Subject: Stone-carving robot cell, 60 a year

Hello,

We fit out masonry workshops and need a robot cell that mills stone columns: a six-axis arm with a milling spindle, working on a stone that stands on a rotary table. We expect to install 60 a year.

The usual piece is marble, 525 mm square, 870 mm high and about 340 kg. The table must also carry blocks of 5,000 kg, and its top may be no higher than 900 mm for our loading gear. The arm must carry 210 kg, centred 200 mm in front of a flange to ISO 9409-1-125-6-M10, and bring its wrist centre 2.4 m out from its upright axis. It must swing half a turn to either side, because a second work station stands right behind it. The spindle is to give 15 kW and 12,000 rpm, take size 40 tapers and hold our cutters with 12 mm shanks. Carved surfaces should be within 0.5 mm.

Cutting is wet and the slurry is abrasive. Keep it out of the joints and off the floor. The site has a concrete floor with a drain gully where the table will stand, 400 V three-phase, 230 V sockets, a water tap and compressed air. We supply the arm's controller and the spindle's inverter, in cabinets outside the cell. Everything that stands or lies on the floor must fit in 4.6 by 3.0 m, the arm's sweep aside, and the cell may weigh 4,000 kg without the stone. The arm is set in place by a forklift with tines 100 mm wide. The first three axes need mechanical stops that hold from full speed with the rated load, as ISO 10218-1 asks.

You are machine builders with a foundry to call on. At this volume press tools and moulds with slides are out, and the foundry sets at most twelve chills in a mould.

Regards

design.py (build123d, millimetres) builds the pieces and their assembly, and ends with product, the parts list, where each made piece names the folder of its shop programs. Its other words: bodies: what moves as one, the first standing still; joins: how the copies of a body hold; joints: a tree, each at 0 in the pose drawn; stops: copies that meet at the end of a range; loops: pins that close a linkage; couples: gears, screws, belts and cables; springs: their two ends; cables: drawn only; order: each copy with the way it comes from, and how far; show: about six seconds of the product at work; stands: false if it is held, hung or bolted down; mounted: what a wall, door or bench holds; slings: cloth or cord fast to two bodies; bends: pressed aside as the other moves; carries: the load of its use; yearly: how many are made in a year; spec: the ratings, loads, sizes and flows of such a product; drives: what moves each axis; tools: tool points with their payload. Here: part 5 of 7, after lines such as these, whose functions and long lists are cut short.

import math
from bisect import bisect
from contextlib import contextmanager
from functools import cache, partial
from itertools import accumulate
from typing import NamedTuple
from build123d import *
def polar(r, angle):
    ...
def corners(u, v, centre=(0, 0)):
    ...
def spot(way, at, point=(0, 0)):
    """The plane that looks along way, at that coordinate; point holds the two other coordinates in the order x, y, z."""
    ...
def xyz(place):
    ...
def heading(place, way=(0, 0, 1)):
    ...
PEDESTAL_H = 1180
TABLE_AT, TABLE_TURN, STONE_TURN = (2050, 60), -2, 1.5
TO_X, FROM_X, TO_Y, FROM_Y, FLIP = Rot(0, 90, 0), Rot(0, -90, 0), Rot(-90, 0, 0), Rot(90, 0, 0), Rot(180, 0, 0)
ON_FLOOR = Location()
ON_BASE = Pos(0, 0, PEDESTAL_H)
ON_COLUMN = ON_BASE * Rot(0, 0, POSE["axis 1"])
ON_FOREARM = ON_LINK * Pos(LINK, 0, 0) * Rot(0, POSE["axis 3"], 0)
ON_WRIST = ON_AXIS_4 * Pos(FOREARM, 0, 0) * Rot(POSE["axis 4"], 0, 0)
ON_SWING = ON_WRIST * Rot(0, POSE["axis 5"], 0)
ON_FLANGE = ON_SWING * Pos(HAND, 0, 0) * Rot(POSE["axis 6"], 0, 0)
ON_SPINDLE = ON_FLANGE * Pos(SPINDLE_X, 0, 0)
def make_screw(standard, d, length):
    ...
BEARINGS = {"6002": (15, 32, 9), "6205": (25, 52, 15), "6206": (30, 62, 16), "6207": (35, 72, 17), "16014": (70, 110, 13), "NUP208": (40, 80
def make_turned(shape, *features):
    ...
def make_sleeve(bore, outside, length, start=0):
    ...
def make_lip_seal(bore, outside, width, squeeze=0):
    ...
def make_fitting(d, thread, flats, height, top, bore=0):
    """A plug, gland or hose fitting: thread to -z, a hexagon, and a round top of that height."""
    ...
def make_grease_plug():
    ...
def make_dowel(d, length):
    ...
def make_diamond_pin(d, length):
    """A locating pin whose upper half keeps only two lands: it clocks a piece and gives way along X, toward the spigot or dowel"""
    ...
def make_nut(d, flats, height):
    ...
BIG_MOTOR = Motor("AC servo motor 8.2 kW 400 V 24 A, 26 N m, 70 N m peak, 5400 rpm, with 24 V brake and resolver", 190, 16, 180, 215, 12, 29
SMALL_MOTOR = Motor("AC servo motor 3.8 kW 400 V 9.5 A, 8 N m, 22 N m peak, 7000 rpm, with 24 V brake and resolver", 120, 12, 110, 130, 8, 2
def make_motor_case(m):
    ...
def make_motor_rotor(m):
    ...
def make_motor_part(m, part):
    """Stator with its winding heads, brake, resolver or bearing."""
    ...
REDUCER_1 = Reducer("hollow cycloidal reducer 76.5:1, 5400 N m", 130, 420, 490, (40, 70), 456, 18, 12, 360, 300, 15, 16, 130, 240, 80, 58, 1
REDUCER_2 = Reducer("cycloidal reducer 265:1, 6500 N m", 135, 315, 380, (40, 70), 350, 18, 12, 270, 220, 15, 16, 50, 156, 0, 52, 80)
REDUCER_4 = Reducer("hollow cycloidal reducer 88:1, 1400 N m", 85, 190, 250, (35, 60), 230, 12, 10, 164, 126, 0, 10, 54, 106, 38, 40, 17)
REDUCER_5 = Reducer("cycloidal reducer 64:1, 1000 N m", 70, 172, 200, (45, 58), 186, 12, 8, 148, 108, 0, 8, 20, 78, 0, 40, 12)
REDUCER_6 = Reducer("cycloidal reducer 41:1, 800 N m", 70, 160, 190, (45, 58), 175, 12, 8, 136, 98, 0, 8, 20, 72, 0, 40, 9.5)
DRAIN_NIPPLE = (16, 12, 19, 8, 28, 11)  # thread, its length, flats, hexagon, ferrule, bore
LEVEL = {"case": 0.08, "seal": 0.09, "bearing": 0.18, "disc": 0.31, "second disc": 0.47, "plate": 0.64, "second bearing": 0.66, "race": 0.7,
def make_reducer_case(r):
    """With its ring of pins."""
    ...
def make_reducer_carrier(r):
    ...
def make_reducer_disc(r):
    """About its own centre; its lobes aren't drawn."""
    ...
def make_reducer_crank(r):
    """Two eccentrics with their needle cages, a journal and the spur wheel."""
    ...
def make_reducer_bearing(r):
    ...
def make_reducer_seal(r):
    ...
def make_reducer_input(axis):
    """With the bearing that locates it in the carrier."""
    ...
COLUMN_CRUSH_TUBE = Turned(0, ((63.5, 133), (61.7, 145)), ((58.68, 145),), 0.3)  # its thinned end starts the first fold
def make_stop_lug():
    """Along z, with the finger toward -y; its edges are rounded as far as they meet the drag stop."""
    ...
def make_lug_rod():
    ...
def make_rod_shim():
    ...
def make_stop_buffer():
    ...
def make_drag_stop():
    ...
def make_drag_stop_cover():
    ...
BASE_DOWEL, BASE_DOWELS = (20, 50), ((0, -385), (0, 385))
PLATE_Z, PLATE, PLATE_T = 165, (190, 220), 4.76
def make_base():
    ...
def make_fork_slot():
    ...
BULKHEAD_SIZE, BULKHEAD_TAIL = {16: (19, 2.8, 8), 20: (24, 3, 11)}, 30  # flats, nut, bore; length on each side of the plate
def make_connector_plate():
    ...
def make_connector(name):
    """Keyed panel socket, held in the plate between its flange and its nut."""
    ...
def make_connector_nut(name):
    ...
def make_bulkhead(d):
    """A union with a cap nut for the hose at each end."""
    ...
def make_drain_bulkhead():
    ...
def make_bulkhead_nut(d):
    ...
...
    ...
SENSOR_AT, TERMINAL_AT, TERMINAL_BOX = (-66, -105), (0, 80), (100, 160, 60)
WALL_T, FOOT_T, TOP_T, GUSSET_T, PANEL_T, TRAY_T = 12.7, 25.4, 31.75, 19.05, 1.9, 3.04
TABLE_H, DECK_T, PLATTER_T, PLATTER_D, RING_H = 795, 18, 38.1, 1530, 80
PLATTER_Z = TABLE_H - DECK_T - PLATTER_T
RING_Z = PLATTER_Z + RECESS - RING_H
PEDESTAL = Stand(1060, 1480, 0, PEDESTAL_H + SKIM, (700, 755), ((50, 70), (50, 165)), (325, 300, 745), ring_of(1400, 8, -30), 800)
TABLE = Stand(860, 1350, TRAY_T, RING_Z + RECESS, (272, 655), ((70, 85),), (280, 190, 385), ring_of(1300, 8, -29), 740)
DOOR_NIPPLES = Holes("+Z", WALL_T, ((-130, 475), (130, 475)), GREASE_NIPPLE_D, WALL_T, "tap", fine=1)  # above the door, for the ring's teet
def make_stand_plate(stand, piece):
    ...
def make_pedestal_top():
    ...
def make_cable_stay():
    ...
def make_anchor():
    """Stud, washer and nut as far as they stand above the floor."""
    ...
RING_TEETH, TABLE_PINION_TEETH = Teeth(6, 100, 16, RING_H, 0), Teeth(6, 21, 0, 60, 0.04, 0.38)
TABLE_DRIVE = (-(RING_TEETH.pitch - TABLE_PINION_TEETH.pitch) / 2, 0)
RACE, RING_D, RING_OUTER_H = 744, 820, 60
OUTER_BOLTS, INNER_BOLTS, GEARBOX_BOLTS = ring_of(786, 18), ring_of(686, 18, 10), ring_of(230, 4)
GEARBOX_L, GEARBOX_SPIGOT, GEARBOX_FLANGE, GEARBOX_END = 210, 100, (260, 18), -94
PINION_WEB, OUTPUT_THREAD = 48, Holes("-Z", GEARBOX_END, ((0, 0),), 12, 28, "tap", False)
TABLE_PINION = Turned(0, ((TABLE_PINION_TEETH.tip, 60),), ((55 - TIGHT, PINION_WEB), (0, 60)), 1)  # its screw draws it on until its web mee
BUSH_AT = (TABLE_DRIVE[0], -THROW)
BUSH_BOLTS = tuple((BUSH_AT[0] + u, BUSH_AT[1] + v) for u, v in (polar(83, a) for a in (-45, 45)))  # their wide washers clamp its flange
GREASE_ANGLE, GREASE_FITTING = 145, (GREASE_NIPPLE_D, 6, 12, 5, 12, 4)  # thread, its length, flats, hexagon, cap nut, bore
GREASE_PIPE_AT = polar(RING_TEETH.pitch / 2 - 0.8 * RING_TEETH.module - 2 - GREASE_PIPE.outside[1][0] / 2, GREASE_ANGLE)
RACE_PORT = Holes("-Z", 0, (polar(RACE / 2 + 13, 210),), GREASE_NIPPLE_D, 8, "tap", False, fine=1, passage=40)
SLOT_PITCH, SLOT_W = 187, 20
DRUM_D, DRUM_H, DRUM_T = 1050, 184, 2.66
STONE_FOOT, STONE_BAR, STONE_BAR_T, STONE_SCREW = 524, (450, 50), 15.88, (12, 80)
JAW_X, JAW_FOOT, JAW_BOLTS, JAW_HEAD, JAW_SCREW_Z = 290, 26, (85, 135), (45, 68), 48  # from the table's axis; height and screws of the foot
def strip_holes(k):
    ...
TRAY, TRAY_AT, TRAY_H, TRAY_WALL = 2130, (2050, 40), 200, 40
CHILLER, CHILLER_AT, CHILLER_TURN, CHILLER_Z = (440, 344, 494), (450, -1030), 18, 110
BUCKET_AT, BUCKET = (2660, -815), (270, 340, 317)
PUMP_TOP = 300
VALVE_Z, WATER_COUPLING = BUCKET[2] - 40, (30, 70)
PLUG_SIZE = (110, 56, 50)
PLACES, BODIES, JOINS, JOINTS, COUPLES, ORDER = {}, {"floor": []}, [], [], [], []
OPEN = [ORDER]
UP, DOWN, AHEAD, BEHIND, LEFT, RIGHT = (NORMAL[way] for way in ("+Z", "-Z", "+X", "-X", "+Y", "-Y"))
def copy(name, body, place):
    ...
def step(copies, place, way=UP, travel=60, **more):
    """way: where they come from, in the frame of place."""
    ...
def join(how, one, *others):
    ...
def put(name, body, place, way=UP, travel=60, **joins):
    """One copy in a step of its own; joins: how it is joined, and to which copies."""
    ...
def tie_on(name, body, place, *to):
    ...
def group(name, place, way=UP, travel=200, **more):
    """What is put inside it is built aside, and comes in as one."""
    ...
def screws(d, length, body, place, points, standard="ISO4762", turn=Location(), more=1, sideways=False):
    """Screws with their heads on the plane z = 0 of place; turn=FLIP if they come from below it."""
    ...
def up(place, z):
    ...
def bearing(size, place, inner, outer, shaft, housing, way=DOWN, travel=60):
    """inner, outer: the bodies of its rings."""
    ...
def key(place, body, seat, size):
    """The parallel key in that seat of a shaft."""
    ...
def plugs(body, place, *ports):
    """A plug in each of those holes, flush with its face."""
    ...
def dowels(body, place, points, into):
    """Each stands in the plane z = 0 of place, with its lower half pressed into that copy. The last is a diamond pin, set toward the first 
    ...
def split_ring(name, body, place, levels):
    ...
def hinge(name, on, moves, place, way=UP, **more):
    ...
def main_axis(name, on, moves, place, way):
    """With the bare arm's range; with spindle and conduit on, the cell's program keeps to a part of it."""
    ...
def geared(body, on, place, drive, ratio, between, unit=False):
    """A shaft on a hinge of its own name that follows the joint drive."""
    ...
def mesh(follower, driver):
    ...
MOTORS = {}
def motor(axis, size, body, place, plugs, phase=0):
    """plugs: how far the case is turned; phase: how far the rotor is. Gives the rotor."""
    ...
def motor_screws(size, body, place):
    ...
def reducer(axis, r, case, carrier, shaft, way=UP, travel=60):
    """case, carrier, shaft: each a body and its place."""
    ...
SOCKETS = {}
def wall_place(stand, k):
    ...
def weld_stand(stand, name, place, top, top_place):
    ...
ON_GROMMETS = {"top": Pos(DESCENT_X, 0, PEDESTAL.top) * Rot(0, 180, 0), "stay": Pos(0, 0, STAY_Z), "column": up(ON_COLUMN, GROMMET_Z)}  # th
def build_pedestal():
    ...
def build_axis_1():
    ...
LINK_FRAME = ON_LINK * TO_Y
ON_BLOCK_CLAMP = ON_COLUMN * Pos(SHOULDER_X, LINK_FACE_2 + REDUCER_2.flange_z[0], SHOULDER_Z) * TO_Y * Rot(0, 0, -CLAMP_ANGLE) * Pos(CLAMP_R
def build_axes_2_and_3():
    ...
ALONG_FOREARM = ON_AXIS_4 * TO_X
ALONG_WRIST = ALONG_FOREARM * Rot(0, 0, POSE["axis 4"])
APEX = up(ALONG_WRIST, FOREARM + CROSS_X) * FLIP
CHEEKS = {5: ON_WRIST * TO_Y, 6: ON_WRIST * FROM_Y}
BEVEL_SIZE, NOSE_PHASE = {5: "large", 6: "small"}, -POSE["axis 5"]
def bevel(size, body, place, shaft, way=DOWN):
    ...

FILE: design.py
def build_swing():
    """Axis 6 in the swing housing."""
    r, nose = REDUCER_6, ON_SWING * TO_X
    face, flange = up(nose, OUTPUT_X) * FLIP, up(ON_FLANGE * TO_X, -TOOL_FLANGE.end)
    rolled = nose * Rot(0, 0, NOSE_PHASE)
    swing = put("Swing housing", "swing", ON_SWING)
    plugs("swing", ON_SWING, *SWING_PLUGS)
    bearing("16014", up(CHEEKS[6], TRUNNION_BEARING), "wrist", "swing", None, swing, UP)
    put("Trunnion seal", "swing", up(CHEEKS[6], CHEEK_IN - 2) * FLIP, DOWN, press=swing)
    with group("reducer 6", nose):
        _, carrier, shaft = reducer(6, r, ("swing", face), ("flange", flange * FLIP), ("input 6", up(rolled, OUTPUT_X) * FLIP))
        put("Friction shim 6", "flange", flange * FLIP, DOWN)
        put("Tool flange", "flange", flange)
        screws(8, 75, "flange", up(flange * FLIP, r.z(LEVEL["back"])), r.out_holes)
        put("Nose retainer", "swing", nose, DOWN, 120)
        bearing("6205", up(nose, NOSE_BEARINGS[1]), "input 6", "swing", shaft, swing, travel=110)
        put("Nose spacer", "input 6", nose, DOWN, 80)
        bearing("6205", up(nose, NOSE_BEARINGS[0]), "input 6", "swing", shaft, swing)
        gear = bevel("nose", "input 6", rolled, shaft)
    screws(8, 25, "swing", up(face, r.flange_z[0]), r.case_holes, turn=FLIP)
    main_axis("axis 6", "swing", "flange", ON_FLANGE, AHEAD)
    geared("input 6", "swing", nose, "axis 6", 41, (shaft, carrier), True)
    return swing, gear


def build_wrist():
    """Gives the wheels that the forearm's pinions drive."""
    housing = put("Wrist body", "wrist", ON_WRIST)
    plugs("wrist", ON_WRIST, *BEVEL_ROOM_PLUGS)
    with group("wrist shafts", APEX, travel=120):
        tube = put("Wrist tube", "shaft 5", APEX)
        for z, way in zip(TUBE_NEEDLES, (DOWN, UP)):
            put("Needle bearing", "shaft 5", up(APEX, z), way, press=tube)
        for z in (BEVEL_SEAT + 17, BEVEL_SEAT):
            bearing("6207", up(APEX, z), "shaft 5", "wrist", tube, housing)
        key(APEX, "shaft 5", WRIST_TUBE_KEYS[0], 20)
        ends = {5: bevel("large", "shaft 5", APEX, tube)}
        with group("inner shaft", APEX, DOWN, 260):
            inner = put("Inner shaft", "shaft 6", APEX)
            key(APEX, "shaft 6", INNER_SHAFT_KEYS[0], 15)
            ends[6] = bevel("small", "shaft 6", APEX, inner)

    put("Neck spacer", "wrist", APEX, travel=220)

    with group("swing", ON_SWING, AHEAD):
        swing, nose_bevel = build_swing()
    r, face = REDUCER_5, up(CHEEKS[5], SWING_FACE)
    put("Friction shim 5", "swing", up(ON_SWING * TO_Y, SWING_FACE), travel=90)
    _, carrier, shaft = reducer(5, r, ("wrist", face), ("swing", up(ON_SWING * TO_Y, SWING_FACE)), ("cheek gear 5", face), travel=90)
    screws(8, 25, "wrist", up(face, r.flange_z[1]), r.case_holes)
    screws(8, 70, "swing", up(ON_SWING * TO_Y, SWING_FACE + r.z(LEVEL["back"])), r.out_holes)
    gears = {5: put("Cheek gear", "cheek gear 5", up(CHEEKS[5], GEAR_Y), press=shaft)}
    geared("cheek gear 5", "wrist", face, "axis 5", 64, (shaft, carrier), True)
    side = CHEEKS[6]
    with group("trunnion", side, travel=120):
        trunnion = put("Trunnion", "wrist", side)
        with group("axle", side, travel=100):
            axle = put("Axle", "cheek gear 6", side)
            bearing("6205", up(side, AXLE_BEARINGS[1]), "cheek gear 6", "wrist", axle, trunnion, travel=80)
            put("Axle spacer", "wrist", side, DOWN, 80)
            bearing("6205", up(side, AXLE_BEARINGS[0]), "cheek gear 6", "wrist", axle, trunnion)
            for seat, size in zip(AXLE_KEYS, (17, 20)):
                key(side, "cheek gear 6", seat, size)
        axle_bevel = bevel("nose", "cheek gear 6", side, axle)
        put("Axle retainer", "wrist", side)
        screws(6, 12, "wrist", up(side, AXLE_RETAINER.end), RETAINER_BOLTS)
        gears[6] = put("Cheek gear", "cheek gear 6", up(side, GEAR_Y), press=axle)
    screws(8, 25, "wrist", up(side, TRUNNION.end), r.case_holes)
    main_axis("axis 5", "wrist", "swing", ON_SWING, LEFT)
    geared("cheek gear 6", "wrist", side, "input 6", -1, (axle_bevel, nose_bevel))

    # The wrist is a differential: axis 4 also turns axes 5 and 6, and axis 5 turns axis 6,
    # which the controller makes up for; here each shaft follows one axis
    for axis, side in CHEEKS.items():
        cross, pin = side * Pos(CROSS_X, 0, 0), side * Pos(IDLER_X, 0, 0)
        with group(f"cross shaft {axis}", cross, travel=120):
            shaft = put(f"Cross shaft {axis}", f"cross shaft {axis}", cross)
            key(cross, f"cross shaft {axis}", CROSS_GEAR_KEY, 20)
            spur = put("Cross gear", f"cross shaft {axis}", cross, press=shaft)
            put("Cross retainer", "wrist", up(cross, RETAINER_Z), DOWN, 100)
            for z in (BEVEL_SEAT + 17, BEVEL_SEAT):
                bearing("6207", up(cross, z), f"cross shaft {axis}", "wrist", shaft, housing, travel=90)
            if axis == 6:
                put("Cross spacer", "cross shaft 6", cross, DOWN)
            key(cross, f"cross shaft {axis}", CROSS_KEYS[axis], BEVELS[BEVEL_SIZE[axis]][5])
            gear = bevel(BEVEL_SIZE[axis], f"cross shaft {axis}", cross, shaft)
        put("Thrust washer", "wrist", pin)
        with group(f"idler {axis}", pin, travel=30):
            idler = put("Idler", f"idler {axis}", up(pin, GEAR_Y) * Rot(0, 0, 180 / IDLER_TEETH.count))
            put("Needle bearing", f"idler {axis}", up(pin, GEAR_Y + 2), press=idler)
        put("Idler pin", "wrist", pin, press=housing)
        put("Wrist cover", "wrist", up(side, CHEEK_OUT))
        plugs("wrist", up(side, CHEEK_OUT), COVER_PLUGS)
        screws(6, 16, "wrist", up(side, CHEEK_OUT + WRIST_COVER_T), COVER_HOLES, "ISO7380")
        geared(f"idler {axis}", "wrist", pin, f"cheek gear {axis}", mesh(IDLER_TEETH, WHEEL_TEETH), (idler, gears[axis]))
        geared(f"cross shaft {axis}", "wrist", cross, f"idler {axis}", mesh(CROSS_TEETH, IDLER_TEETH), (spur, idler))
        geared(f"shaft {axis}", "forearm", APEX, f"cross shaft {axis}", -1, (ends[axis], gear))

    r, face, neck = REDUCER_4, up(ALONG_FOREARM, WRIST_BACK) * FLIP, up(ON_WRIST * TO_X, NECK_X) * FLIP * Rot(0, 0, 180)
    put("Friction shim 4", "wrist", neck, travel=200)
    _, carrier, shaft = reducer(4, r, ("forearm", face), ("wrist", neck), ("shaft 4", face), travel=180)
    screws(10, 90, "wrist", up(neck, r.z(LEVEL["back"])), r.out_holes)
    wheels = {}  # wheels 4 and 5 are warmed to 140 C and slide up to their shoulders
    for axis, on, seat, size in ((4, shaft, None, 0), (5, tube, WRIST_TUBE_KEYS[1], 20), (6, inner, INNER_SHAFT_KEYS[1], 15)):
        if seat:
            key(APEX, f"shaft {axis}", seat, size)
        wheels[axis] = put(f"Wheel {axis}", f"shaft {axis}", up(ALONG_WRIST if seat else ALONG_FOREARM, WHEEL_X[axis]), DOWN, 80, press=on)
    put("Wheel spacer", "shaft 6", ALONG_FOREARM, DOWN, 20)
    join("glue", "Bearing 6002 inner ring-1", inner)  # it slides in, with retaining compound
    main_axis("axis 4", "forearm", "wrist", ON_WRIST, AHEAD)
    geared("shaft 4", "forearm", face, "axis 4", -88, (shaft, carrier), True)
    return wheels


def weld_drive_shaft(body, line):
    """It floats between the hexagons of coupling and pinion, and is balanced after welding."""
    tube = put("Shaft tube", body, line)
    for end in (up(line, DRIVE_SHAFT[1] - STUB), up(line, DRIVE_SHAFT[0] + STUB) * FLIP):
        put("Shaft stub", body, end, travel=30, weld=put("Shaft plug", body, end, travel=30, weld=tube))

def build_wrist_drives():
    phase, pinions = 180 / PINION_TEETH.count, {}
    lines = {axis: ALONG_FOREARM * Pos(polar(SHAFT_RADIUS, angle)) for axis, angle in SHAFT_ANGLE.items()}
    dowels("forearm", up(ALONG_FOREARM, FOREARM_FRONT), [CASE_DOWEL], "Forearm-1")
    with group("gear case", ALONG_FOREARM, travel=790):
        case = put("Gear case", "forearm", ALONG_FOREARM)
        put("Sealing cap", "forearm", up(ALONG_FOREARM, GEAR_CASE.start + 2), DOWN, press=case)
        plugs("forearm", ALONG_FOREARM, *CASE_PLUGS)
        bearing("6002", up(ALONG_FOREARM, CASE_FLOOR - 9), "shaft 6", "forearm", None, case, UP, 110)
        for axis, line in lines.items():
            put("Pinion seal", "forearm", up(line, PINION_SEAL_SEAT - PINION_SEAL[2]), DOWN, press=case)
            with group(f"pinion {axis}", line, travel=150):
                shaft = put(f"Pinion shaft {axis}", f"rotor {axis}", line * Rot(0, 0, phase))
                key(line * Rot(0, 0, phase), f"rotor {axis}", PINION_KEYS[axis], 20)
                pinions[axis] = put("Wrist pinion", f"rotor {axis}", up(line, WHEEL_X[axis] - 1) * Rot(0, 0, phase), press=shaft)
            for z in (PINION_SEAT - BEARINGS["6206"][2], FOREARM_FRONT):
                bearing("6206", up(line, z), f"rotor {axis}", "forearm", shaft, case)
            with group(f"drive shaft {axis}", line, DOWN, 40):
                weld_drive_shaft(f"rotor {axis}", line * Rot(0, 0, phase))
    screws(10, 140, "forearm", up(ALONG_FOREARM, CASE_FRONT - CASE_SINK), CASE_BOLTS, more=CASE_SINK + 1)
    with group("wrist", ALONG_FOREARM, travel=120):
        wheels = build_wrist()
    screws(10, 50, "forearm", up(ALONG_FOREARM, WRIST_BACK - REDUCER_4.flange_z[0]), REDUCER_4.case_holes, sideways=True)
    for axis, line in lines.items():
        back = up(line, FOREARM_BACK) * FLIP
        with group(f"motor {axis}", back, travel=90):
            rotor = motor(axis, SMALL_MOTOR, "forearm", back, 270 if axis == 4 else 180, -phase)
            put("Coupling", f"rotor {axis}", line * Rot(0, 0, phase), press=rotor)
        motor_screws(SMALL_MOTOR, "forearm", back)
        geared(f"rotor {axis}", "forearm", back, f"shaft {axis}", mesh(PINION_TEETH, WHEEL_TEETH), (pinions[axis], wheels[axis]))


def build_balancer():
    boss, eye = ON_COLUMN * Pos(TAIL_PIN[0], TAIL_FACE + 62, TAIL_PIN[1]) * FROM_Y, ON_BARREL * FROM_Y
    manifold, plunger = ON_BARREL * Pos(MANIFOLD_X, 0, 0), ON_ROD * TO_X
    gland = manifold * Pos(GLAND_FACE, 0, 0) * TO_X
    axle = put("Tail axle", "column", boss, travel=70)
    with group("balancer", eye, travel=90, turn={"at": xyz(eye), "axis": heading(ON_BARREL, LEFT), "angle": -18}):
        barrel = put("Barrel", "barrel", ON_BARREL * TO_X)
        put("Manifold", "barrel", manifold, AHEAD, 70, weld=barrel)
        ring = put("Barrel eye", "barrel", eye, BEHIND, weld=barrel)
        with group("piston rod", plunger, travel=380):
            put("Piston rod", "piston rod", plunger)
            with group("piston", plunger, DOWN, 60):
                put("Piston", "piston rod", up(plunger, ROD_X[0]))
                put("Piston ring", "piston rod", up(plunger, ROD_X[0] + PISTON_RING_Z), travel=20)
            screws(16, 45, "piston rod", up(plunger, ROD_X[0] + PISTON.bore[0][1]), [(0, 0)], turn=FLIP)
        put("Gland ring", "barrel", up(gland, -O_RING_ROOM[1] / 2))
        with group("gland", gland):
            put("Gland", "barrel", gland)
            put("Rod seal", "barrel", up(gland, GLAND.bore[0][1]) * FLIP, press="Gland-1")  # its lips look toward the oil
            put("Rod wiper", "barrel", up(gland, GLAND.end - WIPER_T), press="Gland-1")
        screws(10, 30, "barrel", up(gland, GLAND.end), GLAND_BOLTS)
        with group("rod end", ON_ROD, AHEAD, 60):
            rod_end = put("Rod end", "piston rod", ON_ROD)
            put("Heel bearing", "piston rod", ON_ROD * TO_Y, press=rod_end)
            for side in (TO_Y, FROM_Y):
                put("Heel seal", "piston rod", up(ON_ROD * side, HEEL_BEARING[2] / 2), press=rod_end)  # its lip looks outward, and lets spent grease out
        for name, ports in OIL_PORTS.items():
            for port in ports:
                for mouth in port.places():
                    put(f"Bonded seal M{port.d}", "barrel", manifold * mouth, travel=10)
                    put(name, "barrel", up(manifold * mouth, SEAL_T), travel=20)
        put("Breather", "barrel", ON_BARREL * TO_X * BARREL_VENT.places()[0], travel=10)
        for z in (-18, 0):
            bearing("NUP208", up(eye, z), "column", "barrel", axle, ring, UP)
        put("Tail seal", "barrel", up(eye, BARREL_EYE.start), DOWN, press=ring)
    put("Tail washer", "column", boss)
    screws(16, 150, "column", up(boss, TAIL_WASHER.end), [(0, 0)])
    put("Eye cap", "barrel", eye, press=ring)
    put("Grease nipple", "barrel", up(eye, EYE_CAP.end), travel=10)
    screws(6, 8, "barrel", up(eye, EYE_CAP.end), PULLER_HOLES.points, "ISO7380")
    put("Heel axle", "link arm", LINK_FRAME * Pos(HEEL), DOWN, 150, press="Link arm-1")
    put("Grease nipple", "link arm", LINK_FRAME * Pos(HEEL) * HEEL_GREASE_WAY[0].places()[0], travel=10)
    hinge("balancer swing", "column", "barrel", ON_BARREL, LEFT, range=[-25, 12])
    JOINTS.append({"name": "balancer stroke", "type": "slide", "on": "barrel", "moves": "piston rod", "at": xyz(ON_ROD), "axis": heading(ON_ROD, AHEAD), "range": [-15, 220]})


ON_BOX = ON_COLUMN * Pos(*BOX_AT, BOX_Z)


def build_resolver_box():
    put("Resolver box", "column", ON_BOX)
    screws(6, 16, "column", up(ON_BOX, BOX_WALL), BOX_HOLES)
    step([copy("Standoff", "column", ON_BOX * Pos(x, y, BOX_WALL)) for x, y in BOARD_HOLES], ON_BOX, travel=90)
    put("Resolver board", "column", up(ON_BOX, BOX_WALL + STANDOFF), travel=80)
    screws(3, 8, "column", up(ON_BOX, BOX_WALL + STANDOFF + BOARD_T), BOARD_HOLES)
    step([copy("Cable gland", "column", ON_BOX * spot("+Y", BOX[1] / 2, p).location) for p in GLANDS_AT], ON_BOX, LEFT, 12)
    put("Box gasket", "column", up(ON_BOX, BOX[2] - (GASKET - GASKET_GAP) / 2))
    put("Box lid", "column", up(ON_BOX, BOX[2] + GASKET_GAP))
    screws(4, 12, "column", up(ON_BOX, BOX[2] + GASKET_GAP + LID_T), LID_HOLES)


ON_ADAPTER, ON_NOSE = ON_FLANGE * spot("+X", HUB_LENGTH).location, up(ON_SPINDLE, HOUSING_Z[0] - NOSE_PLATE_T)


def build_spindle():
    hub, nose = ON_FLANGE * TO_X, ON_NOSE
    put("Diamond pin", "flange", hub * Pos(*FLANGE_DOWEL[0], -18), press="Tool flange-1")
    put("Flange hub", "flange", hub)
    dowels("flange", up(hub, HUB_LENGTH), FLANGE_DOWEL, "Flange hub-1")
    put("Adapter plate", "flange", ON_ADAPTER)
    screws(10, 70, "flange", up(ON_ADAPTER, ADAPTER_T - ADAPTER_CUTS[0].head[1]), ADAPTER_CUTS[0].points)
    dowels("flange", up(ON_ADAPTER, ADAPTER_T), SIDE_DOWELS, "Adapter plate-1")
    with group("spindle head", ON_SPINDLE, AHEAD):
        housing = put("Spindle housing", "flange", ON_SPINDLE)
        dowels("flange", up(ON_SPINDLE, HOUSING_Z[0]) * FLIP, [(x, -y) for x, y in NOSE_DOWELS], housing)
        put("Nose plate", "flange", nose, DOWN)
        screws(10, 50, "flange", nose, NOSE_BOLTS, turn=FLIP)
        parts = [copy(name, "flange", ON_SPINDLE) for name in ("Spindle jacket", "Spindle stator", "Release cylinder")] + [copy("Spindle bearing", "flange", up(ON_SPINDLE, z)) for z in SPINDLE_BEARINGS]
        step(parts + [copy(name, "spindle", ON_SPINDLE) for name in ("Spindle shaft", "Drawbar", "Spring stack")], ON_SPINDLE, travel=500)
        screws(8, 45, "flange", nose, JACKET_BOLTS, turn=FLIP)
        front = ON_SPINDLE * spot("+X", HOUSING / 2).location
        put("Front plate", "flange", front)
        screws(10, 20, "flange", up(front, FRONT_LEDGE), SIDE_BOLTS)
        put("Water splitter", "flange", front * Pos(*SPLITTER_AT, FRONT_T))
        screws(6, 35, "flange", front * Pos(*SPLITTER_AT, FRONT_T + SPLITTER[2]), SPLITTER_BOLTS)
        for name, way, side, at, bolts, depth in (("Sensor box", "-Y", -1, SENSOR_AT, SENSOR_BOLTS, 50), ("Terminal box", "+Y", 1, TERMINAL_AT, TERMINAL_BOLTS, 60)):
            box = ON_SPINDLE * spot(way, side * HOUSING / 2, at).location
            put(name, "flange", box)
            screws(6, depth + 10, "flange", up(box, depth), [(x - at[0], z - at[1]) for x, z in bolts])
    screws(10, 35, "flange", ON_ADAPTER, SIDE_BOLTS, turn=FLIP)
    for k, p in enumerate(WATER_PORTS):
        put(f"Nozzle {k + 1}", "flange", nose * Pos(p), DOWN, 14)
    for holes in WATER_INLETS:
        put("Hose fitting", "flange", nose * holes.places()[0], travel=14)
    with group("tool", ON_SPINDLE, DOWN, 120):
        put("Tool holder", "spindle", ON_SPINDLE, press="Spindle shaft-1")  # the drawbar's springs hold it in the taper, and air lets it go
        collet = put("Collet", "spindle", ON_SPINDLE, DOWN)
        put("Cutter", "spindle", ON_SPINDLE, DOWN, clamp=collet)
        put("Collet nut", "spindle", ON_SPINDLE, DOWN, 130)
    hinge("spindle", "flange", "spindle", ON_SPINDLE)


CLAMPS = {  # body and place of each conduit clamp; it stands on what lies at -z, and the conduit runs along x
    "column": ("column", ON_COLUMN * spot("-Y", BRACKET_Y - CLAMP_R, BRACKET_CLAMP).location),
    "lower": ("link arm", LINK_FRAME * Pos(*LINK_CLAMPS[0], CLAMP_FACE - CLAMP_R) * FLIP),
    "upper": ("link arm", LINK_FRAME * Pos(*LINK_CLAMPS[1], CLAMP_FACE - CLAMP_R) * FLIP),
    "spindle": ("flange", ON_ADAPTER * Pos(ADAPTER_CLAMP, 0, -CLAMP_R) * FLIP * Rot(0, 0, -90)),
}
PROTECTORS = [ON_COLUMN * Plane(p, z_dir=way).location for p, way in (((1400, 194, 2325 - PEDESTAL_H), (0.6, 0, -0.8)), ((1574, 176, 2225 - PEDESTAL_H), (1, 0, -0.1)), ((1740, 200, 2285 - PEDESTAL_H), (0.8, 0.2, 0.55)))]
CONDUIT_END = ON_FLANGE * Pos(HUB_LENGTH - CLAMP_R, ADAPTER_CLAMP, 44)


def build_dress_pack():
    put("Clamp bracket", "column", ON_COLUMN, RIGHT, 20)
    screws(10, 25, "column", ON_COLUMN * spot("-Y", BRACKET_FACE - BRACKET_T).location, BRACKET_HOLES[0].points)
    with group("retractor stand", ON_FOREARM):
        rail = put("Retractor rail", "forearm", up(ON_RETRACTOR, -SHELL_H - RAIL_T))
        for k, name in enumerate(("Rear post", "Front post")):
            foot = ON_FOREARM * Pos(*POSTS[k], POST_PAD)
            put("Post foot", "forearm", foot, DOWN, weld=put(name, "forearm", up(foot, POST_FOOT_T), DOWN, weld=rail))
    screws(10, 25, "forearm", up(ON_FOREARM, POST_PAD + POST_FOOT_T), FOREARM_CUTS[-1].points)
    tie_on("Suit skirt", "column", ON_COLUMN, "Clamp bracket-1")
    tie_on("Suit shoulder hood", "column", ON_COLUMN, "Reducer 2 case-1")
    tie_on("Suit sleeve", "link arm", LINK_FRAME, "Elbow cover-1")
    tie_on("Suit hood", "forearm", ON_FOREARM, "Post foot-1")
    tie_on("Suit sock", "wrist", ON_WRIST, "Wrist cover-1", "Swing housing-1")
    for name, (body, place) in CLAMPS.items():
        put("Clamp half", body, place * FLIP, DOWN)
        if name == "spindle":
            with group("conduit end", CONDUIT_END, BEHIND, 60):
                split_ring("Conduit end", body, CONDUIT_END, FUNNEL_SCREWS)
        put("Clamp half", body, place)
        screws(8, 110, body, up(place, CLAMP_R), ((0, -CLAMP_BOLT), (0, CLAMP_BOLT)))
    shells = {"Front shell": ON_RETRACTOR, "Rear shell": ON_RETRACTOR, "Inlet shell": ON_RETRACTOR * Pos(0, -LEG_GAP, 0), "Bow shell": ON_RETRACTOR * Pos(BOW_X, -LEG_GAP / 2, 0)}
    for name, place in shells.items():
        put(name, "forearm", place * FLIP, DOWN)
    ring = up(ON_RETRACTOR * TO_X, BOW_X)
    with group("seat ring", ring, BEHIND, 60):
        split_ring("Seat ring", "seat ring", ring, SEAT_SCREWS)
    put("Return spring", "forearm", up(ON_RETRACTOR * TO_X, SPRING_X[0]), BEHIND, 100)
    for name, place in shells.items():
        put(name, "forearm", place)
    # The screws on the plastic shells are tightened to 1 N m only, and held by their threadlocker.
    screws(6, 110, "forearm", up(ON_RETRACTOR, SHELL_H), RAIL_SCREWS)
    screws(6, 16, "forearm", up(shells["Bow shell"], BOW_FLANGE), BOW_LUGS)
    step([copy("Nut M6", "forearm", shells["Bow shell"] * Pos(*p, -BOW_FLANGE) * FLIP) for p in BOW_LUGS], ON_RETRACTOR, DOWN, 10)
    for k, place in enumerate(PROTECTORS, 1):  # wear rings that turn freely in the conduit's grooves
        with group(f"protector {k}", place, LEFT, 60):
            split_ring("Protector", f"protector {k}", place, PROTECTOR_SCREWS)
        hinge(f"protector {k}", "forearm", f"protector {k}", place, slack=True)
    JOINTS.append({"name": "retractor", "type": "slide", "on": "forearm", "moves": "seat ring", "at": xyz(ring), "axis": heading(ring), "range": [0, LEG_JOINT - SPRING_X[0]]})


ON_TABLE = Pos(TABLE_AT)
ON_GEARBOX = ON_TABLE * Pos(*TABLE_DRIVE, TABLE.top - TOP_T) * FLIP
ON_PUMP = Pos(*BUCKET_AT, TRAY_T + 3) * Rot(0, 0, 20)
PLUGS = {"pump": Pos(-705, 600, 0) * Rot(0, 0, -90), "chiller": Pos(-630, 640, 0) * Rot(0, 0, -90)}
ON_VALVE, ON_WATER = Pos(*BUCKET_AT, TRAY_T) * Rot(0, 0, -35), Pos(-790, 560, WATER_COUPLING[0] / 2) * TO_Y
ON_CHILLER = Pos(CHILLER_AT) * Rot(0, 0, CHILLER_TURN)

def build_table():
    tray = Pos(TRAY_AT)
    floors = [put("Tray floor", "floor", tray * Pos(0, side * (TRAY / 4 + 5), 0)) for side in (-1, 1)]
    join("weld", *floors)
    for k in range(4):
        put("Tray wall", "floor", tray * Rot(0, 0, 90 * k) * Pos(0, TRAY / 2, TRAY_T), LEFT, weld=[floors[1]] if k == 0 else [floors[0]] if k == 2 else floors)
    join("weld", "Tray wall-1", "Tray wall-2", "Tray wall-4")
    join("weld", "Tray wall-3", "Tray wall-2", "Tray wall-4")
    shaft, back = ON_GEARBOX * Rot(0, 0, 180), up(ON_GEARBOX, GEARBOX_L)
    with group("table body", ON_TABLE, travel=220):
        weld_stand(TABLE, "Table", ON_TABLE * Rot(0, 0, TABLE_TURN), "Table top", ON_TABLE)
        door = ON_TABLE * Rot(0, 0, TABLE_TURN) * wall_place(TABLE, 4)
        for mouth in DOOR_NIPPLES.places():
            put("Grease nipple", "floor", door * mouth, travel=10)
            OPEN[-1].append({"put": [copy("Grease fitting", "floor", up(door * mouth, -WALL_T) * FLIP)], "path": [heading(door, (0, 0, -150)), [0, 0, -TABLE.top]]})
        put("Grease pipe", "floor", ON_TABLE * Pos(*GREASE_PIPE_AT, TABLE.top) * Rot(0, 0, GREASE_ANGLE), press="Table top-1")
        put("Grease fitting", "floor", ON_TABLE * Pos(*GREASE_PIPE_AT, TABLE.top - TOP_T) * FLIP, travel=10)
        put("Eccentric bush", "floor", ON_TABLE * Pos(*BUSH_AT, TABLE.top - TOP_T))
        step([copy("Wide washer", "floor", ON_TABLE * Pos(*p, TABLE.top)) for p in BUSH_BOLTS], ON_TABLE, travel=10)
        screws(8, 16, "floor", up(ON_TABLE, TABLE.top + 2), BUSH_BOLTS)
        with group("table drive", ON_GEARBOX, travel=760):
            _, output, gear = parts = [copy("Gearbox case", "floor", ON_GEARBOX), copy("Gearbox output", "table pinion", shaft), copy("Gearbox input", "rotor 7", ON_GEARBOX)]
            step(parts, ON_GEARBOX)
            motor(7, BIG_MOTOR, "floor", back, 0)  # its keyed shaft slides into the gearbox's input
            motor_screws(BIG_MOTOR, "floor", back)
        screws(12, 45, "floor", up(ON_GEARBOX, GEARBOX_FLANGE[1]), GEARBOX_BOLTS)
        pinion = put("Table pinion", "table pinion", up(shaft, GEARBOX_END + PINION_WEB) * FLIP, travel=70, press=output)
        screws(12, 30, "table pinion", up(shaft, GEARBOX_END + PINION_WEB - TABLE_PINION.end), [(0, 0)], "ISO10642", FLIP)
    join("rests", "Table foot-1", *floors)  # not bolted: friction holds three times the torque of a 0.5 s ramp with any stone up to 5 t
    ring = up(ON_TABLE, RING_Z)
    with group("slewing ring", ring, travel=100):
        step([copy("Slewing ring outer", "floor", ring), copy("Slewing ring inner", "platter", ring)], ring)
        put("Grease fitting", "floor", ring * RACE_PORT.places()[0], travel=10)
    screws(12, 85, "floor", up(ring, RING_OUTER_H), OUTER_BOLTS, more=30)
    with group("platter", ON_TABLE, travel=220):
        put("Drum", "platter", up(ON_TABLE, PLATTER_Z - DRUM_H), DOWN, weld=put("Platter", "platter", up(ON_TABLE, PLATTER_Z)))
    screws(12, 60, "platter", up(ON_TABLE, PLATTER_Z + PLATTER_T), INNER_BOLTS, "ISO10642")
    for turn in (0, 180):
        for k in range(4):
            put(f"Deck strip {k + 1}", "platter", up(ON_TABLE, TABLE_H - DECK_T) * Rot(0, 0, turn))
        screws(8, 30, "platter", up(ON_TABLE, TABLE_H) * Rot(0, 0, turn), [p for k in range(4) for p in strip_holes(k).points], "ISO10642")
    strips = ["Deck strip 1-1", "Deck strip 1-2", "Deck strip 2-1", "Deck strip 2-2"]
    put("Stone", "platter", up(ON_TABLE, TABLE_H) * Rot(0, 0, STONE_TURN), rests=strips)
    sides, deck_floor, lean = [ON_TABLE * Rot(0, 0, turn) for turn in (0, 180)], TABLE_H - DECK_T, math.radians(STONE_TURN)
    for side in sides:
        put("Stone bar", "platter", side * Rot(0, 0, STONE_TURN) * spot("+X", STONE_FOOT / 2, (0, TABLE_H + STONE_BAR[1] / 2)).location, rests=strips)
    for side in sides:
        for y in (SLOT_PITCH, -SLOT_PITCH):
            put("Stone jaw", "platter", side * Pos(JAW_X, y + GUSSET_T / 2, deck_floor) * FROM_Y, LEFT, 80)
    screws(10, 50, "platter", up(ON_TABLE, deck_floor + JAW_FOOT), [p for x in JAW_BOLTS for p in corners(JAW_X + x, SLOT_PITCH)])
    for side in sides:
        for y in (SLOT_PITCH, -SLOT_PITCH):
            tip = (STONE_FOOT / 2 + STONE_BAR_T - y * math.sin(lean)) / math.cos(lean)  # on the bar, which lies along the stone
            put("Stone screw", "platter", side * Pos(tip + STONE_SCREW[1], y, deck_floor + JAW_SCREW_Z) * TO_X, travel=90)
    hinge("axis 7", "floor", "platter", ring)
    geared("table pinion", "floor", shaft * FLIP, "axis 7", RING_TEETH.count / TABLE_PINION_TEETH.count, (pinion, "Slewing ring inner-1"))
    geared("rotor 7", "floor", shaft * FLIP, "table pinion", 100, (gear, output), True)
    bucket = put("Bucket", "floor", Pos(*BUCKET_AT, TRAY_T), rests=floors[0])
    put("Pump", "floor", ON_PUMP, travel=340, rests=bucket)
    put("Float valve", "floor", ON_VALVE, travel=140, snap=bucket)
    put("Water coupling", "floor", ON_WATER, RIGHT)
    step([copy("Chiller", "floor", ON_CHILLER), copy("Chiller fan", "floor", ON_CHILLER * Pos(-30, 10, CHILLER_Z + CHILLER[2]))], ON_FLOOR)
    step([copy("Mains plug", "floor", place) for place in PLUGS.values()], ON_FLOOR)


build_pedestal()
build_axis_1()
build_axes_2_and_3()
build_wrist_drives()
build_balancer()
build_resolver_box()
build_spindle()
build_dress_pack()
build_table()


# ---------------------------------------------------------------- cables and hoses; a point is (body, place, direction)

FRAMES = {"floor": ON_BASE, "column": ON_COLUMN, "link arm": LINK_FRAME, "forearm": ON_FOREARM, "flange": ON_SPINDLE}
CABLES = []
RED, CLEAR_HOSE, EARTH = "#f0442a plastic", "#e4e0d8 plastic", "#a8c020 plastic"


def run(body, *points, frame=None):
    """Points as (x, y, z, direction) in the frame of the body."""
    frame = frame or FRAMES[body]
    return [(body, frame * Pos(p), Vector(heading(frame, Vector(way).normalized()))) for *p, way in points]


def backward(points):
    return [(body, place, -way) for body, place, way in points[::-1]]


def cable(d, finish, *runs):
    CABLES.append({"d": d, "finish": finish, "through": [[body, xyz(place), [round(v, 5) for v in way]] for points in runs for body, place, way in points]})


def plug(axis, power, body, bend=0, straight=12):
    """The last stretch, into the motor's plug. bend: the radius with which it turns in, where it comes along the motor from its flange."""
    x, y, z = MOTORS[axis]["size"].socket(power)
    along = [(x + straight + bend, y, z - bend, UP)] if bend else []
    return run(body, *along, (x + straight, y, z, BEHIND), (x, y, z, BEHIND), frame=MOTORS[axis]["case"])


def socket(plate, name, place=(0, 0)):
    """The first two points, inside a connector."""
    return run("floor", (*place, -8, DOWN), (*place, -20, DOWN), frame=SOCKETS[plate, name])


def bulkhead(name, k=0, inside=False):
    """The first stretch of a hose, from that end of a bulkhead."""
    end, way = (-PLATE_T - BULKHEAD_TAIL, DOWN) if inside else (BULKHEAD_TAIL, UP)
    return run("floor", (0, 0, end, way), (0, 0, end + 15 * way[2], way), frame=PLACES[name][k])


def through_axis_1(x=0, y=0):
    """One lane of the bundle: down through the pedestal's top, round a bend under the stay, and up the axis to the column."""
    grip = lambda body, name: run(body, (x, y, 0, UP), (x, y, GROMMET[1], UP), frame=ON_GROMMETS[name])
    r, z, (u, v) = -DESCENT_X, -GROMMET[1], polar(DESCENT_BEND - x, 45)
    bend = run("floor", (DESCENT_BEND - u, y, -v, (-1, 0, 1)), frame=ON_GROMMETS["top"])
    return bend + grip("floor", "top") + run("floor", (-2 * r - x, y, z, DOWN), (-r, y, z - r - x, AHEAD), (x, y, z, UP), frame=ON_GROMMETS["stay"]) + grip("floor", "stay") + grip("column", "column")


def through_link(u, v):
    """One lane of the harness from the column to the forearm. Only the block clamp, the link's two bushes and the elbow's gland hold it. It stands in a free
    loop beside the link arm, 800 long, of which axis 2 takes up 680 at most; and in a second under the sleeve, 780 long, of which axis 3 takes up 610."""
    (x0, y0), (x1, y1) = LINK_WINDOWS
    middle = (run("column", (0, 60, BLOCK_CLAMP[2] / 2, RIGHT), (0, BLOCK_CLAMP[1] / 2, BLOCK_CLAMP[2] / 2, RIGHT), (0, -BLOCK_CLAMP[1] / 2, BLOCK_CLAMP[2] / 2, RIGHT), frame=ON_BLOCK_CLAMP * Rot(0, 0, 180))
              + run("link arm", (340, -120, -140, (1, 0.15, -0.2)), (495, -90, -172, (1, 0.3, -0.1)), (558, 0, -176, (0, 1, 0)), (490, 64, -160, (-1, 0.1, 0.35)), (x0 + 62, y0 + 8, -140, (-1, -0.15, -0.05)), (x0, y0, -200, DOWN), (x0, y0, -240, DOWN),
                    (x0 + 90, y0, -315, AHEAD), (x1 - 90, y1, -340, AHEAD), (x1, y1, -270, UP), (x1, y1, -248, UP), (x1 - 50, y1 + 26, -198, (-1, 0.55, 0.05)), (765, 84, -202, (-1, -0.2, 0)), (721, 30, -202, (0, -1, 0)),
                    (785, -34, -204, (1, -0.35, -0.05)), (950, -110, -212, (1, -0.6, 0)))
              + run("forearm", (-156, -212, -130, (-0.6, 0, 0.8)), (GLAND_AT[0], -152, GLAND_AT[1], LEFT), (GLAND_AT[0], -100, GLAND_AT[1], LEFT)))
    lane, across = [], Vector(heading(ON_BLOCK_CLAMP))
    for body, place, way in middle:
        across = (across - way * across.dot(way)).normalized()
        lane.append((body, Pos(across * u + way.cross(across) * v) * place, way))
    return lane


def lay_harness():
    lanes = dict(zip((3, 4, 5, 6), corners(6.5, 6.5)))
    under_hood = {  # from the elbow's gland to the motors
        3: lambda s: run("forearm", (-170, 40, -64 - s, (0.3, 1, 0)), (-140 + s / 2, 152, -44 - 1.3 * s, LEFT)),
        4: lambda s: run("forearm", (-184, 0, -72 + s, (0.3, 1, 0)), (-156 - s, 88, -32 + 2.5 * s, (-0.1, 0.75, 0.65))),
        5: lambda s: run("forearm", (-168 + s, 10, -50, (0.3, 1, 0.1)), (-135 + s, 128, 30, (0, 0.3, 1)), (-135 + s, 140, 195, UP), (-165 + s, 108 - s, 272, (-0.6, -0.65, 0.45))),
        6: lambda s: run("forearm", (-156 + s / 2, -54 - s / 2, -56, (0.9, 0.1, 0.5)), (-122 + s, -92, 20, (0, -0.7, 1)), (-135 + s, -140, 185, UP), (-165 + s, -88 - 1.4 * s, 270, (-0.6, 0.7, 0.35))),
    }
    gland = lambda k: run("column", (GLANDS_AT[k][0], BOX[1] / 2 + 30, GLANDS_AT[k][1], RIGHT), (GLANDS_AT[k][0], BOX[1] / 2 - 8, GLANDS_AT[k][1], RIGHT), (*BOARD_PLUGS[k], BOX_WALL + STANDOFF + BOARD_T + 8, DOWN), frame=ON_BOX)
    on_column = {1: run("column", (-66, 50, 480, (-1, 0.1, 0.5)), (-200, 90, 560, (-0.3, 0.3, 1))), 2: run("column", (70, 48, 490, (1, 0.5, 0.5)), (120, 150, 590, (0, 0.5, 1)))}
    for k, axis in enumerate((1, 2, 3, 4, 5, 6)):
        (d, angle), (x, y) = LANES[axis], polar(17, 60 * k)
        start = socket("Connector plate", "Motor connector", (x, y)) + run("floor", (x, y + 52, -112, (0, 0.45, -1)), frame=SOCKETS["Connector plate", "Motor connector"])
        if axis < 3:
            cable(d, "#f07c1a plastic", start, through_axis_1(*polar(LANE_RADIUS, angle)), on_column[axis], plug(axis, True, "column"))
        else:
            u, v = lanes[axis]
            cable(d, "#f07c1a plastic", start, through_axis_1(*polar(LANE_RADIUS, angle)), run("column", (20 + u, -90, 490 + v, (0.3, -1, 0.6)), (60 + u, -126 + v, 640, (0.2, 0, 1))), through_link(u, v), under_hood[axis](0), plug(axis, True, "forearm", 3 * d))
            cable(6, "#3c9a48 plastic", backward(gland(axis)), run("column", (-200 + 8 * k, 30, 750 + 5 * k, (1, -0.6, 0)), (20, -116, 716 + 6 * k, (1, -0.1, 0.1))), through_link(*polar(14.5, 90 * k)), under_hood[axis](14), plug(axis, False, "forearm", 18))
    cable(6, "#3c9a48 plastic", backward(gland(1)), run("column", (-260, 160, 640, (1, 0.5, -0.3))), plug(1, False, "column"))
    cable(6, "#3c9a48 plastic", backward(gland(2)), run("column", (-160, 150, 730, AHEAD), (90, 180, 720, (1, 0, -0.3))), plug(2, False, "column"))
    d, angle = LANES["data"]
    cable(d, "#1b1b1d plastic", socket("Connector plate", "Data connector"), run("floor", (-325, 0, 165, DOWN), (-270, 0, 125, AHEAD)), through_axis_1(*polar(LANE_RADIUS, angle)), run("column", (-50, 46, 455, (-1, 0.1, 0.2)), (-300, 70, 540, (-1, 0.1, 0.5)), (-389, 110, 650, UP)), gland(0))
    for name, power, d, finish in (("Motor connector", True, 14, "#f07c1a plastic"), ("Data connector", False, 6, "#3c9a48 plastic")):
        cable(d, finish, socket("Table socket cover", name), run("floor", (-370, 100 if power else -100, 290, (0.6, 0, -1)), (-120, 170 if power else -170, 240, AHEAD), frame=ON_TABLE), plug(7, power, "floor"))
    for plate in ("Connector plate", "Table socket cover"):
        cable(5, EARTH, socket(plate, "Motor connector", (0, -6)), run("floor", (0, 0, -45, UP), (0, 0, -10, UP), frame=SOCKETS[plate, "earth"]))


def lay_dress_pack():
    """From the base to the conduit's mouth, the spindle's two cables and its four hoses run unbroken in one sleeve, and only that is drawn"""
    clamp = lambda name: run(CLAMPS[name][0], (-CLAMP_W, 0, 0, AHEAD), (CLAMP_W, 0, 0, AHEAD), frame=CLAMPS[name][1])
    mouth = run("column", (-250, -150, 440, (-1, 0, -0.45)))
    sleeve = lambda y, z: run("floor", (DESCENT_BEND, y, -DESCENT_BEND - z, BEHIND), frame=ON_GROMMETS["top"])
    for d, lane, y in ((16, "power", -4), (8, "signal", 8.5)):
        cable(d, "black rubber", socket("Connector plate", "Spindle connector", (y, 0)), run("floor", (-300, 20 + y, 146, (1, -0.35, -0.6))), sleeve(*SLEEVE_LANES[lane]))
    for (name, k, finish), lane in zip((("Coolant bulkhead", 0, CLEAR_HOSE), ("Water bulkhead", 0, RED), ("Air bulkhead", 0, RED), ("Coolant bulkhead", 1, CLEAR_HOSE)), SLEEVE_LANES["hoses"]):
        cable(10, finish, bulkhead(name, k, inside=True), sleeve(*lane))
    cable(SLEEVE, "#1b1b1d plastic", sleeve(0, 0), through_axis_1(), run("column", (-36, -94, 519, (-0.45, -1, 0.05)), (-140, -160, 502, (-1, 0, -0.4))), mouth)
    bow = BOW_X - BOW_STRAIGHT
    cable(CONDUIT, "black rubber", mouth, run("column", (-428, -285, 378, (0, -1, 0)), (-290, -436, 430, (1, -0.1, 0.3))), clamp("column"), run("column", (250, -500, 372, (1, -0.1, 0))), clamp("lower"),
          run("link arm", (450, 76, -478, (1, 0.05, 0))), clamp("upper"), run("link arm", (1129, 126, -485, (0.6, 1, 0.2))), run("forearm", (274, -368, 162, (0.3, 0.6, 1)), (190, -235, 365, (-0.9, 0.5, 0.7))),
          run("forearm", (LEG_X["inlet"][1] + 30, -LEG_GAP, 0, BEHIND), (bow, -LEG_GAP, 0, BEHIND), (bow - LEG_GAP / 2, -LEG_GAP / 2, 0, LEFT), (bow, 0, 0, AHEAD), frame=ON_RETRACTOR),
          run("seat ring", (BOW_X + 18, 0, 0, AHEAD), frame=ON_RETRACTOR), run("forearm", (0, 0, 0, AHEAD), frame=ON_RETRACTOR), run("forearm", (700, 200, 230, (1, 0.2, -0.9))), *(run(f"protector {k}", (0, 0, -26, UP), (0, 0, 26, UP), frame=place) for k, place in enumerate(PROTECTORS, 1)), run("flange", (0, 0, SOCKET[0] - 10, UP), (0, 0, SOCKET[1], UP), frame=CONDUIT_END))
    end = lambda x, y: run("flange", (x, y, SOCKET[1], UP), (x, y, FUNNEL_END - 20, UP), frame=CONDUIT_END)
    top, port = JACKET_END + 162, HOUSING_Z[0] - NOSE_PLATE_T + 19
    cable(16, "black rubber", end(0, -14), run("flange", (-110, 255, 300, (0.5, -0.3, 1)), (-10, 200, 340, (1, -0.5, 0)), (20, 140, 230, DOWN), (20, 140, TERMINAL_AT[1] + 80, DOWN)))
    cable(16, "black rubber", run("flange", (-18, 140, TERMINAL_AT[1] + 80, UP), (-18, 140, top - 20, UP), (0, 100, top + 62, RIGHT), (18, 48, top, DOWN)))
    cable(6, "black rubber", run("flange", (SENSOR_AT[0] - 20, -140, SENSOR_AT[1] + 38, UP), (-80, -140, 200, UP), (-40, -90, top + 40, (0.5, 1, 0)), (-20, -44, top, DOWN)))
    cable(8, "black rubber", end(18, -6), run("flange", (40, 290, 160, (1, 0, -0.4)), (215, 200, 60, (0.1, -1, 0)), (140, -104, 130, (-0.6, -1, 0.3)), (-20, -128, 130, (-1, 0, -0.3)), (SENSOR_AT[0], -132, 0, DOWN), (SENSOR_AT[0], -132, SENSOR_AT[1] + 38, DOWN)))
    cable(10, RED, end(12, 14), run("flange", (60, 260, 150, (1, -0.4, -0.3)), (160, 60, 130, (0, -1, 0.3)), (80, -110, 290, (-0.6, -0.1, 1)), (20, -30, top + 40, (-0.3, 1, -0.2)), (20, 12, top, DOWN)))
    for k, y in enumerate((-22, 22)):
        cable(10, CLEAR_HOSE, end(-16, y / 2), run("flange", (-90 + y, 200, 260, (0.3, -1, 0.6)), (-30 + y, 70, top + 45, (0.2, -1, 0)), (-20 + y, 0, top, DOWN)))
    half = NOSE_PLATE[0] / 2 + 23
    inlet, *outlets = (run("flange", (0, 0, 0, UP), (0, 0, SPLITTER_COLLAR[1] + 5, UP), frame=PLACES["Water splitter"][0] * mouth.location) for mouth in splitter_ports())
    cable(10, RED, end(0, 4), run("flange", (60, 290, 185, (1, -0.4, -0.1)), (140, 120, 160, (0.1, -1, -0.1)), (136, 22, 112, DOWN)), backward(inlet))
    cable(10, RED, outlets[0], run("flange", (150, 170, -20, (0.3, 0, -1)), (190, 70, -130, (0, -1, -0.8)), (half + 10, 0, port, BEHIND), (half, 0, port, BEHIND)))
    cable(10, RED, outlets[1], run("flange", (110, 205, -20, (-0.4, 0.2, -1)), (30, 200, -130, (-0.5, -0.4, -1)), (0, half + 10, port, RIGHT), (0, half, port, RIGHT)))
    cable(10, RED, outlets[2], run("flange", (100, 240, -10, (-0.5, 0.2, -1)), (-90, 210, -175, (-1, -0.5, -0.2)), (-200, 70, port, RIGHT), (-half - 10, 0, port, AHEAD), (-half, 0, port, AHEAD)))


def lay_hoses():
    """Coolant to the chiller and back, cutting water from the tap to the bucket and from the pump, and axis 1's drain, which falls all the way to its plug."""
    cable(18, "black rubber", run("floor", (0, 0, sum(DRAIN_NIPPLE[3:5]), UP), frame=PLACES["Drain nipple"][0]), run("floor", (-150, 50, 101, (-1, 0, -0.02))), backward(bulkhead("Drain bulkhead", inside=True)))
    floor = lambda *points: run("floor", *points, frame=ON_FLOOR)
    for k, finish in enumerate((RED, RED)):
        cable(14, finish, bulkhead("Coolant bulkhead", 1 - k), floor((-590, -60 - 25 * k, 1150, (-0.1, -0.3, -1)), (-640, -110 - 25 * k, 500, DOWN), (-800, -190, 30, (-0.3, -1, -0.2)), (-620, -640 - 20 * k, 8, (1, -1, 0)), (-200, -800 - 20 * k, 8, (1, -0.1, 0))),
              run("floor", (-120 + 60 * k, CHILLER[1] / 2 + 40, 200, RIGHT), (-120 + 60 * k, CHILLER[1] / 2, 200, RIGHT), frame=ON_CHILLER))
    x, y = BUCKET_AT
    cable(20, CLEAR_HOSE, bulkhead("Water bulkhead"), floor((-620, -30, 1150, (-0.1, 0, -1)), (-680, -60, 500, DOWN), (-860, -220, 30, (-0.2, -1, -0.2)), (-100, -1330, 11, (1, -0.3, 0)), (1500, -1400, 11, AHEAD), (x + 60, -1230, 120, (0.2, 1, 1)), (x + 50, y - 170, 370, LEFT)),
          run("floor", (0, -80, 240, DOWN), (0, -66, 110, DOWN), frame=ON_PUMP))
    cable(18, CLEAR_HOSE, run("floor", (BUCKET[1] / 2 - 34, 0, BUCKET[2] + 24, UP), (BUCKET[1] / 2 + 60, -20, BUCKET[2] + 100, (1, -0.3, -0.2)), frame=ON_VALVE),
          floor((x + 230, -1250, 150, (-0.2, -1, -1.2)), (x, -1480, 10, (-1, -0.2, 0)), (1500, -1480, 10, BEHIND), (-140, -1410, 10, (-1, 0.3, 0)), (-950, -270, 10, LEFT), (-850, 330, 10, (0.3, 1, 0))), run("floor", (0, 0, -60, UP), (0, 0, 0, UP), frame=ON_WATER))
    into = lambda name: run("floor", (60, 0, PLUG_SIZE[2] / 2, BEHIND), (0, 0, PLUG_SIZE[2] / 2, BEHIND), frame=PLUGS[name])
    cable(9, "black rubber", run("floor", (-18, -28, PUMP_TOP, UP), (-40, -80, 380, (-0.3, -1, 0)), frame=ON_PUMP),
          floor((x - 40, y - 190, 345, (0, -1, -0.3)), (x - 60, -1270, 90, (-0.3, -1, -1)), (1500, -1440, 5, BEHIND), (-120, -1370, 5, (-1, 0.3, 0)), (-910, -260, 5, LEFT), (-840, 300, 5, (0.3, 1, 0))), into("pump"))
    cable(9, "black rubber", run("floor", (120, CHILLER[1] / 2, 160, LEFT), (110, CHILLER[1] / 2 + 45, 90, (-0.5, 0.2, -1)), frame=ON_CHILLER), floor((250, -790, 5, BEHIND), (-400, -770, 24, (-1, 0.3, 0)), (-780, -380, 24, (-0.3, 1, 0)), (-770, 330, 5, (0.3, 1, 0))), into("chiller"))


def lay_grease_lines():
    """From the table's door wall to the pipe at the teeth, and to the raceway."""
    mouth = sum(GREASE_FITTING[3:5])
    ends = [run("floor", (0, 0, mouth, UP), (0, 0, mouth + 20, UP), frame=place) for place in PLACES["Grease fitting"]]
    for start, end in zip(ends[:2], ends[2:]):
        cable(6, "#1b1b1d plastic", start, backward(end))


lay_harness()
lay_dress_pack()
lay_hoses()
lay_grease_lines()


if __name__ == "__main__":
    assembly = Compound(children=[
        *[at * make_stand_plate(PEDESTAL, "foot") for at in PLACES["Pedestal foot"]],  # Pedestal foot
        *[at * make_stand_plate(PEDESTAL, "window wall") for at in PLACES["Pedestal window wall"]],  # Pedestal window wall
        *[at * make_stand_plate(PEDESTAL, "wall") for at in PLACES["Pedestal wall"]],  # Pedestal wall
        *[at * make_stand_plate(PEDESTAL, "gusset") for at in PLACES["Pedestal gusset"]],  # Pedestal gusset
        *[at * make_cable_stay() for at in PLACES["Cable stay"]],  # Cable stay
        *[at * make_pedestal_top() for at in PLACES["Pedestal top"]],  # Pedestal top
        *[at * make_harness_grommet() for at in PLACES["Harness grommet"]],  # Harness grommet
        *[at * make_stand_plate(PEDESTAL, "panel") for at in PLACES["Pedestal cover"]],  # Pedestal cover
        *[at * make_screw("ISO7380", 6, 12) for at in PLACES["Button screw M6x12"]],  # Button screw M6x12
        *[at * make_anchor() for at in PLACES["Anchor"]],  # Anchor
        *[at * make_dowel(*BASE_DOWEL) for at in PLACES["Base dowel"]],  # Base dowel
        *[at * make_diamond_pin(*BASE_DOWEL) for at in PLACES["Base diamond pin"]],  # Base diamond pin
        *[at * make_column() for at in PLACES["Column"]],  # Column
        *[at * make_grease_plug() for at in PLACES["Grease plug"]],  # Grease plug
        *[at * make_lip_seal(*TUBE_SEAL, 0.6) for at in PLACES["Cable tube seal"]],  # Cable tube seal
        *[at * make_reducer_case(REDUCER_1) for at in PLACES["Reducer 1 case"]],  # Reducer 1 case

        *[at * make_reducer_carrier(REDUCER_1) for at in PLACES["Reducer 1 carrier"]],  # Reducer 1 carrier
        *[at * make_reducer_input(1) for at in PLACES["Reducer 1 input"]],  # Reducer 1 input
        *[at * make_reducer_seal(REDUCER_1) for at in PLACES["Reducer 1 seal"]],  # Reducer 1 seal
        *[at * make_reducer_bearing(REDUCER_1) for at in PLACES["Reducer 1 bearing"]],  # Reducer 1 bearing
        *[at * make_reducer_disc(REDUCER_1) for at in PLACES["Reducer 1 disc"]],  # Reducer 1 disc
        *[at * make_reducer_crank(REDUCER_1) for at in PLACES["Reducer 1 crank"]],  # Reducer 1 crank
        *[at * make_cable_tube() for at in PLACES["Cable tube"]],  # Cable tube
        *[at * make_centre_gear() for at in PLACES["Centre gear"]],  # Centre gear
        *[at * make_screw("ISO4762", 8, 30) for at in PLACES["Screw M8x30"]],  # Screw M8x30
        *[at * make_screw("ISO4762", 12, 50) for at in PLACES["Screw M12x50"]],  # Screw M12x50
        *[at * make_base() for at in PLACES["Base"]],  # Base
        *[at * make_screw("ISO4762", 16, 60) for at in PLACES["Screw M16x60"]],  # Screw M16x60
        *[at * make_sleeve(25, 44, 4) for at in PLACES["Washer M24"]],  # Washer M24
        *[at * make_screw("ISO4017", 24, 65) for at in PLACES["Bolt M24x65"]],  # Bolt M24x65
        *[at * make_fork_slot() for at in PLACES["Fork slot"]],  # Fork slot
        *[at * make_screw("DIN7984", 16, 30) for at in PLACES["Low screw M16x30"]],  # Low screw M16x30
        *[at * make_connector_plate() for at in PLACES["Connector plate"]],  # Connector plate
        *[at * make_connector("Motor connector") for at in PLACES["Motor connector"]],  # Motor connector
        *[at * make_connector_nut("Motor connector") for at in PLACES["Motor connector nut"]],  # Motor connector nut
        *[at * make_connector("Data connector") for at in PLACES["Data connector"]],  # Data connector
        *[at * make_connector_nut("Data connector") for at in PLACES["Data connector nut"]],  # Data connector nut
        *[at * make_connector("Spindle connector") for at in PLACES["Spindle connector"]],  # Spindle connector
        *[at * make_connector_nut("Spindle connector") for at in PLACES["Spindle connector nut"]],  # Spindle connector nut
        *[at * make_bulkhead(20) for at in PLACES["Water bulkhead"]],  # Water bulkhead
        *[at * make_bulkhead(16) for at in PLACES["Coolant bulkhead"]],  # Coolant bulkhead
        *[at * make_bulkhead(16) for at in PLACES["Air bulkhead"]],  # Air bulkhead
        *[at * make_drain_bulkhead() for at in PLACES["Drain bulkhead"]],  # Drain bulkhead
        *[at * make_bulkhead_nut(16) for at in PLACES["Bulkhead nut M16"]],  # Bulkhead nut M16
        *[at * make_bulkhead_nut(20) for at in PLACES["Bulkhead nut M20"]],  # Bulkhead nut M20
        *[at * make_fitting(16, 12, 24, 8, 2) for at in PLACES["Drain plug"]],  # Drain plug
        *[at * make_drag_stop() for at in PLACES["Drag stop"]],  # Drag stop
        *[at * make_stop_buffer() for at in PLACES["Stop buffer"]],  # Stop buffer
        *[at * make_drag_stop_cover() for at in PLACES["Drag stop cover"]],  # Drag stop cover
        *[at * make_lug_rod() for at in PLACES["Lug rod"]],  # Lug rod
        *[at * make_stop_lug() for at in PLACES["Stop lug"]],  # Stop lug
        *[at * make_turned(COLUMN_CRUSH_TUBE) for at in PLACES["Column crush tube"]],  # Column crush tube
        *[at * make_rod_shim() for at in PLACES["Rod shim"]],  # Rod shim
        *[at * make_fitting(*DRAIN_NIPPLE) for at in PLACES["Drain nipple"]],  # Drain nipple
        *[at * make_screw("ISO4762", 8, 16) for at in PLACES["Screw M8x16"]],  # Screw M8x16
        *[at * make_nut(8, 13, 6.8) for at in PLACES["Earth nut"]],  # Earth nut
        *[at * make_motor_case(BIG_MOTOR) for at in PLACES["Big motor case"]],  # Big motor case
        *[at * make_motor_part(BIG_MOTOR, "bearing") for at in PLACES["Big motor bearing"]],  # Big motor bearing
        *[at * make_motor_part(BIG_MOTOR, "stator") for at in PLACES["Big motor stator"]],  # Big motor stator
        *[at * make_motor_part(BIG_MOTOR, "brake") for at in PLACES["Big motor brake"]],  # Big motor brake
        *[at * make_motor_part(BIG_MOTOR, "rear bearing") for at in PLACES["Big motor rear bearing"]],  # Big motor rear bearing
        *[at * make_motor_part(BIG_MOTOR, "resolver") for at in PLACES["Big motor resolver"]],  # Big motor resolver
        *[at * make_motor_rotor(BIG_MOTOR) for at in PLACES["Big motor rotor"]],  # Big motor rotor
        *[at * make_pinion_1() for at in PLACES["Pinion 1"]],  # Pinion 1
        *[at * make_pinion_cap() for at in PLACES["Pinion cap"]],  # Pinion cap
        *[at * make_screw("ISO10642", 12, 30) for at in PLACES["Sunk screw M12x30"]],  # Sunk screw M12x30
        *[at * make_screw("ISO4762", 12, 30) for at in PLACES["Screw M12x30"]],  # Screw M12x30
        *[at * make_reducer_case(REDUCER_2) for at in PLACES["Reducer 2 case"]],  # Reducer 2 case
        *[at * make_reducer_carrier(REDUCER_2) for at in PLACES["Reducer 2 carrier"]],  # Reducer 2 carrier
        *[at * make_reducer_input(2) for at in PLACES["Reducer 2 input"]],  # Reducer 2 input
        *[at * make_reducer_seal(REDUCER_2) for at in PLACES["Reducer 2 seal"]],  # Reducer 2 seal
        *[at * make_reducer_bearing(REDUCER_2) for at in PLACES["Reducer 2 bearing"]],  # Reducer 2 bearing
        *[at * make_reducer_disc(REDUCER_2) for at in PLACES["Reducer 2 disc"]],  # Reducer 2 disc
        *[at * make_reducer_crank(REDUCER_2) for at in PLACES["Reducer 2 crank"]],  # Reducer 2 crank
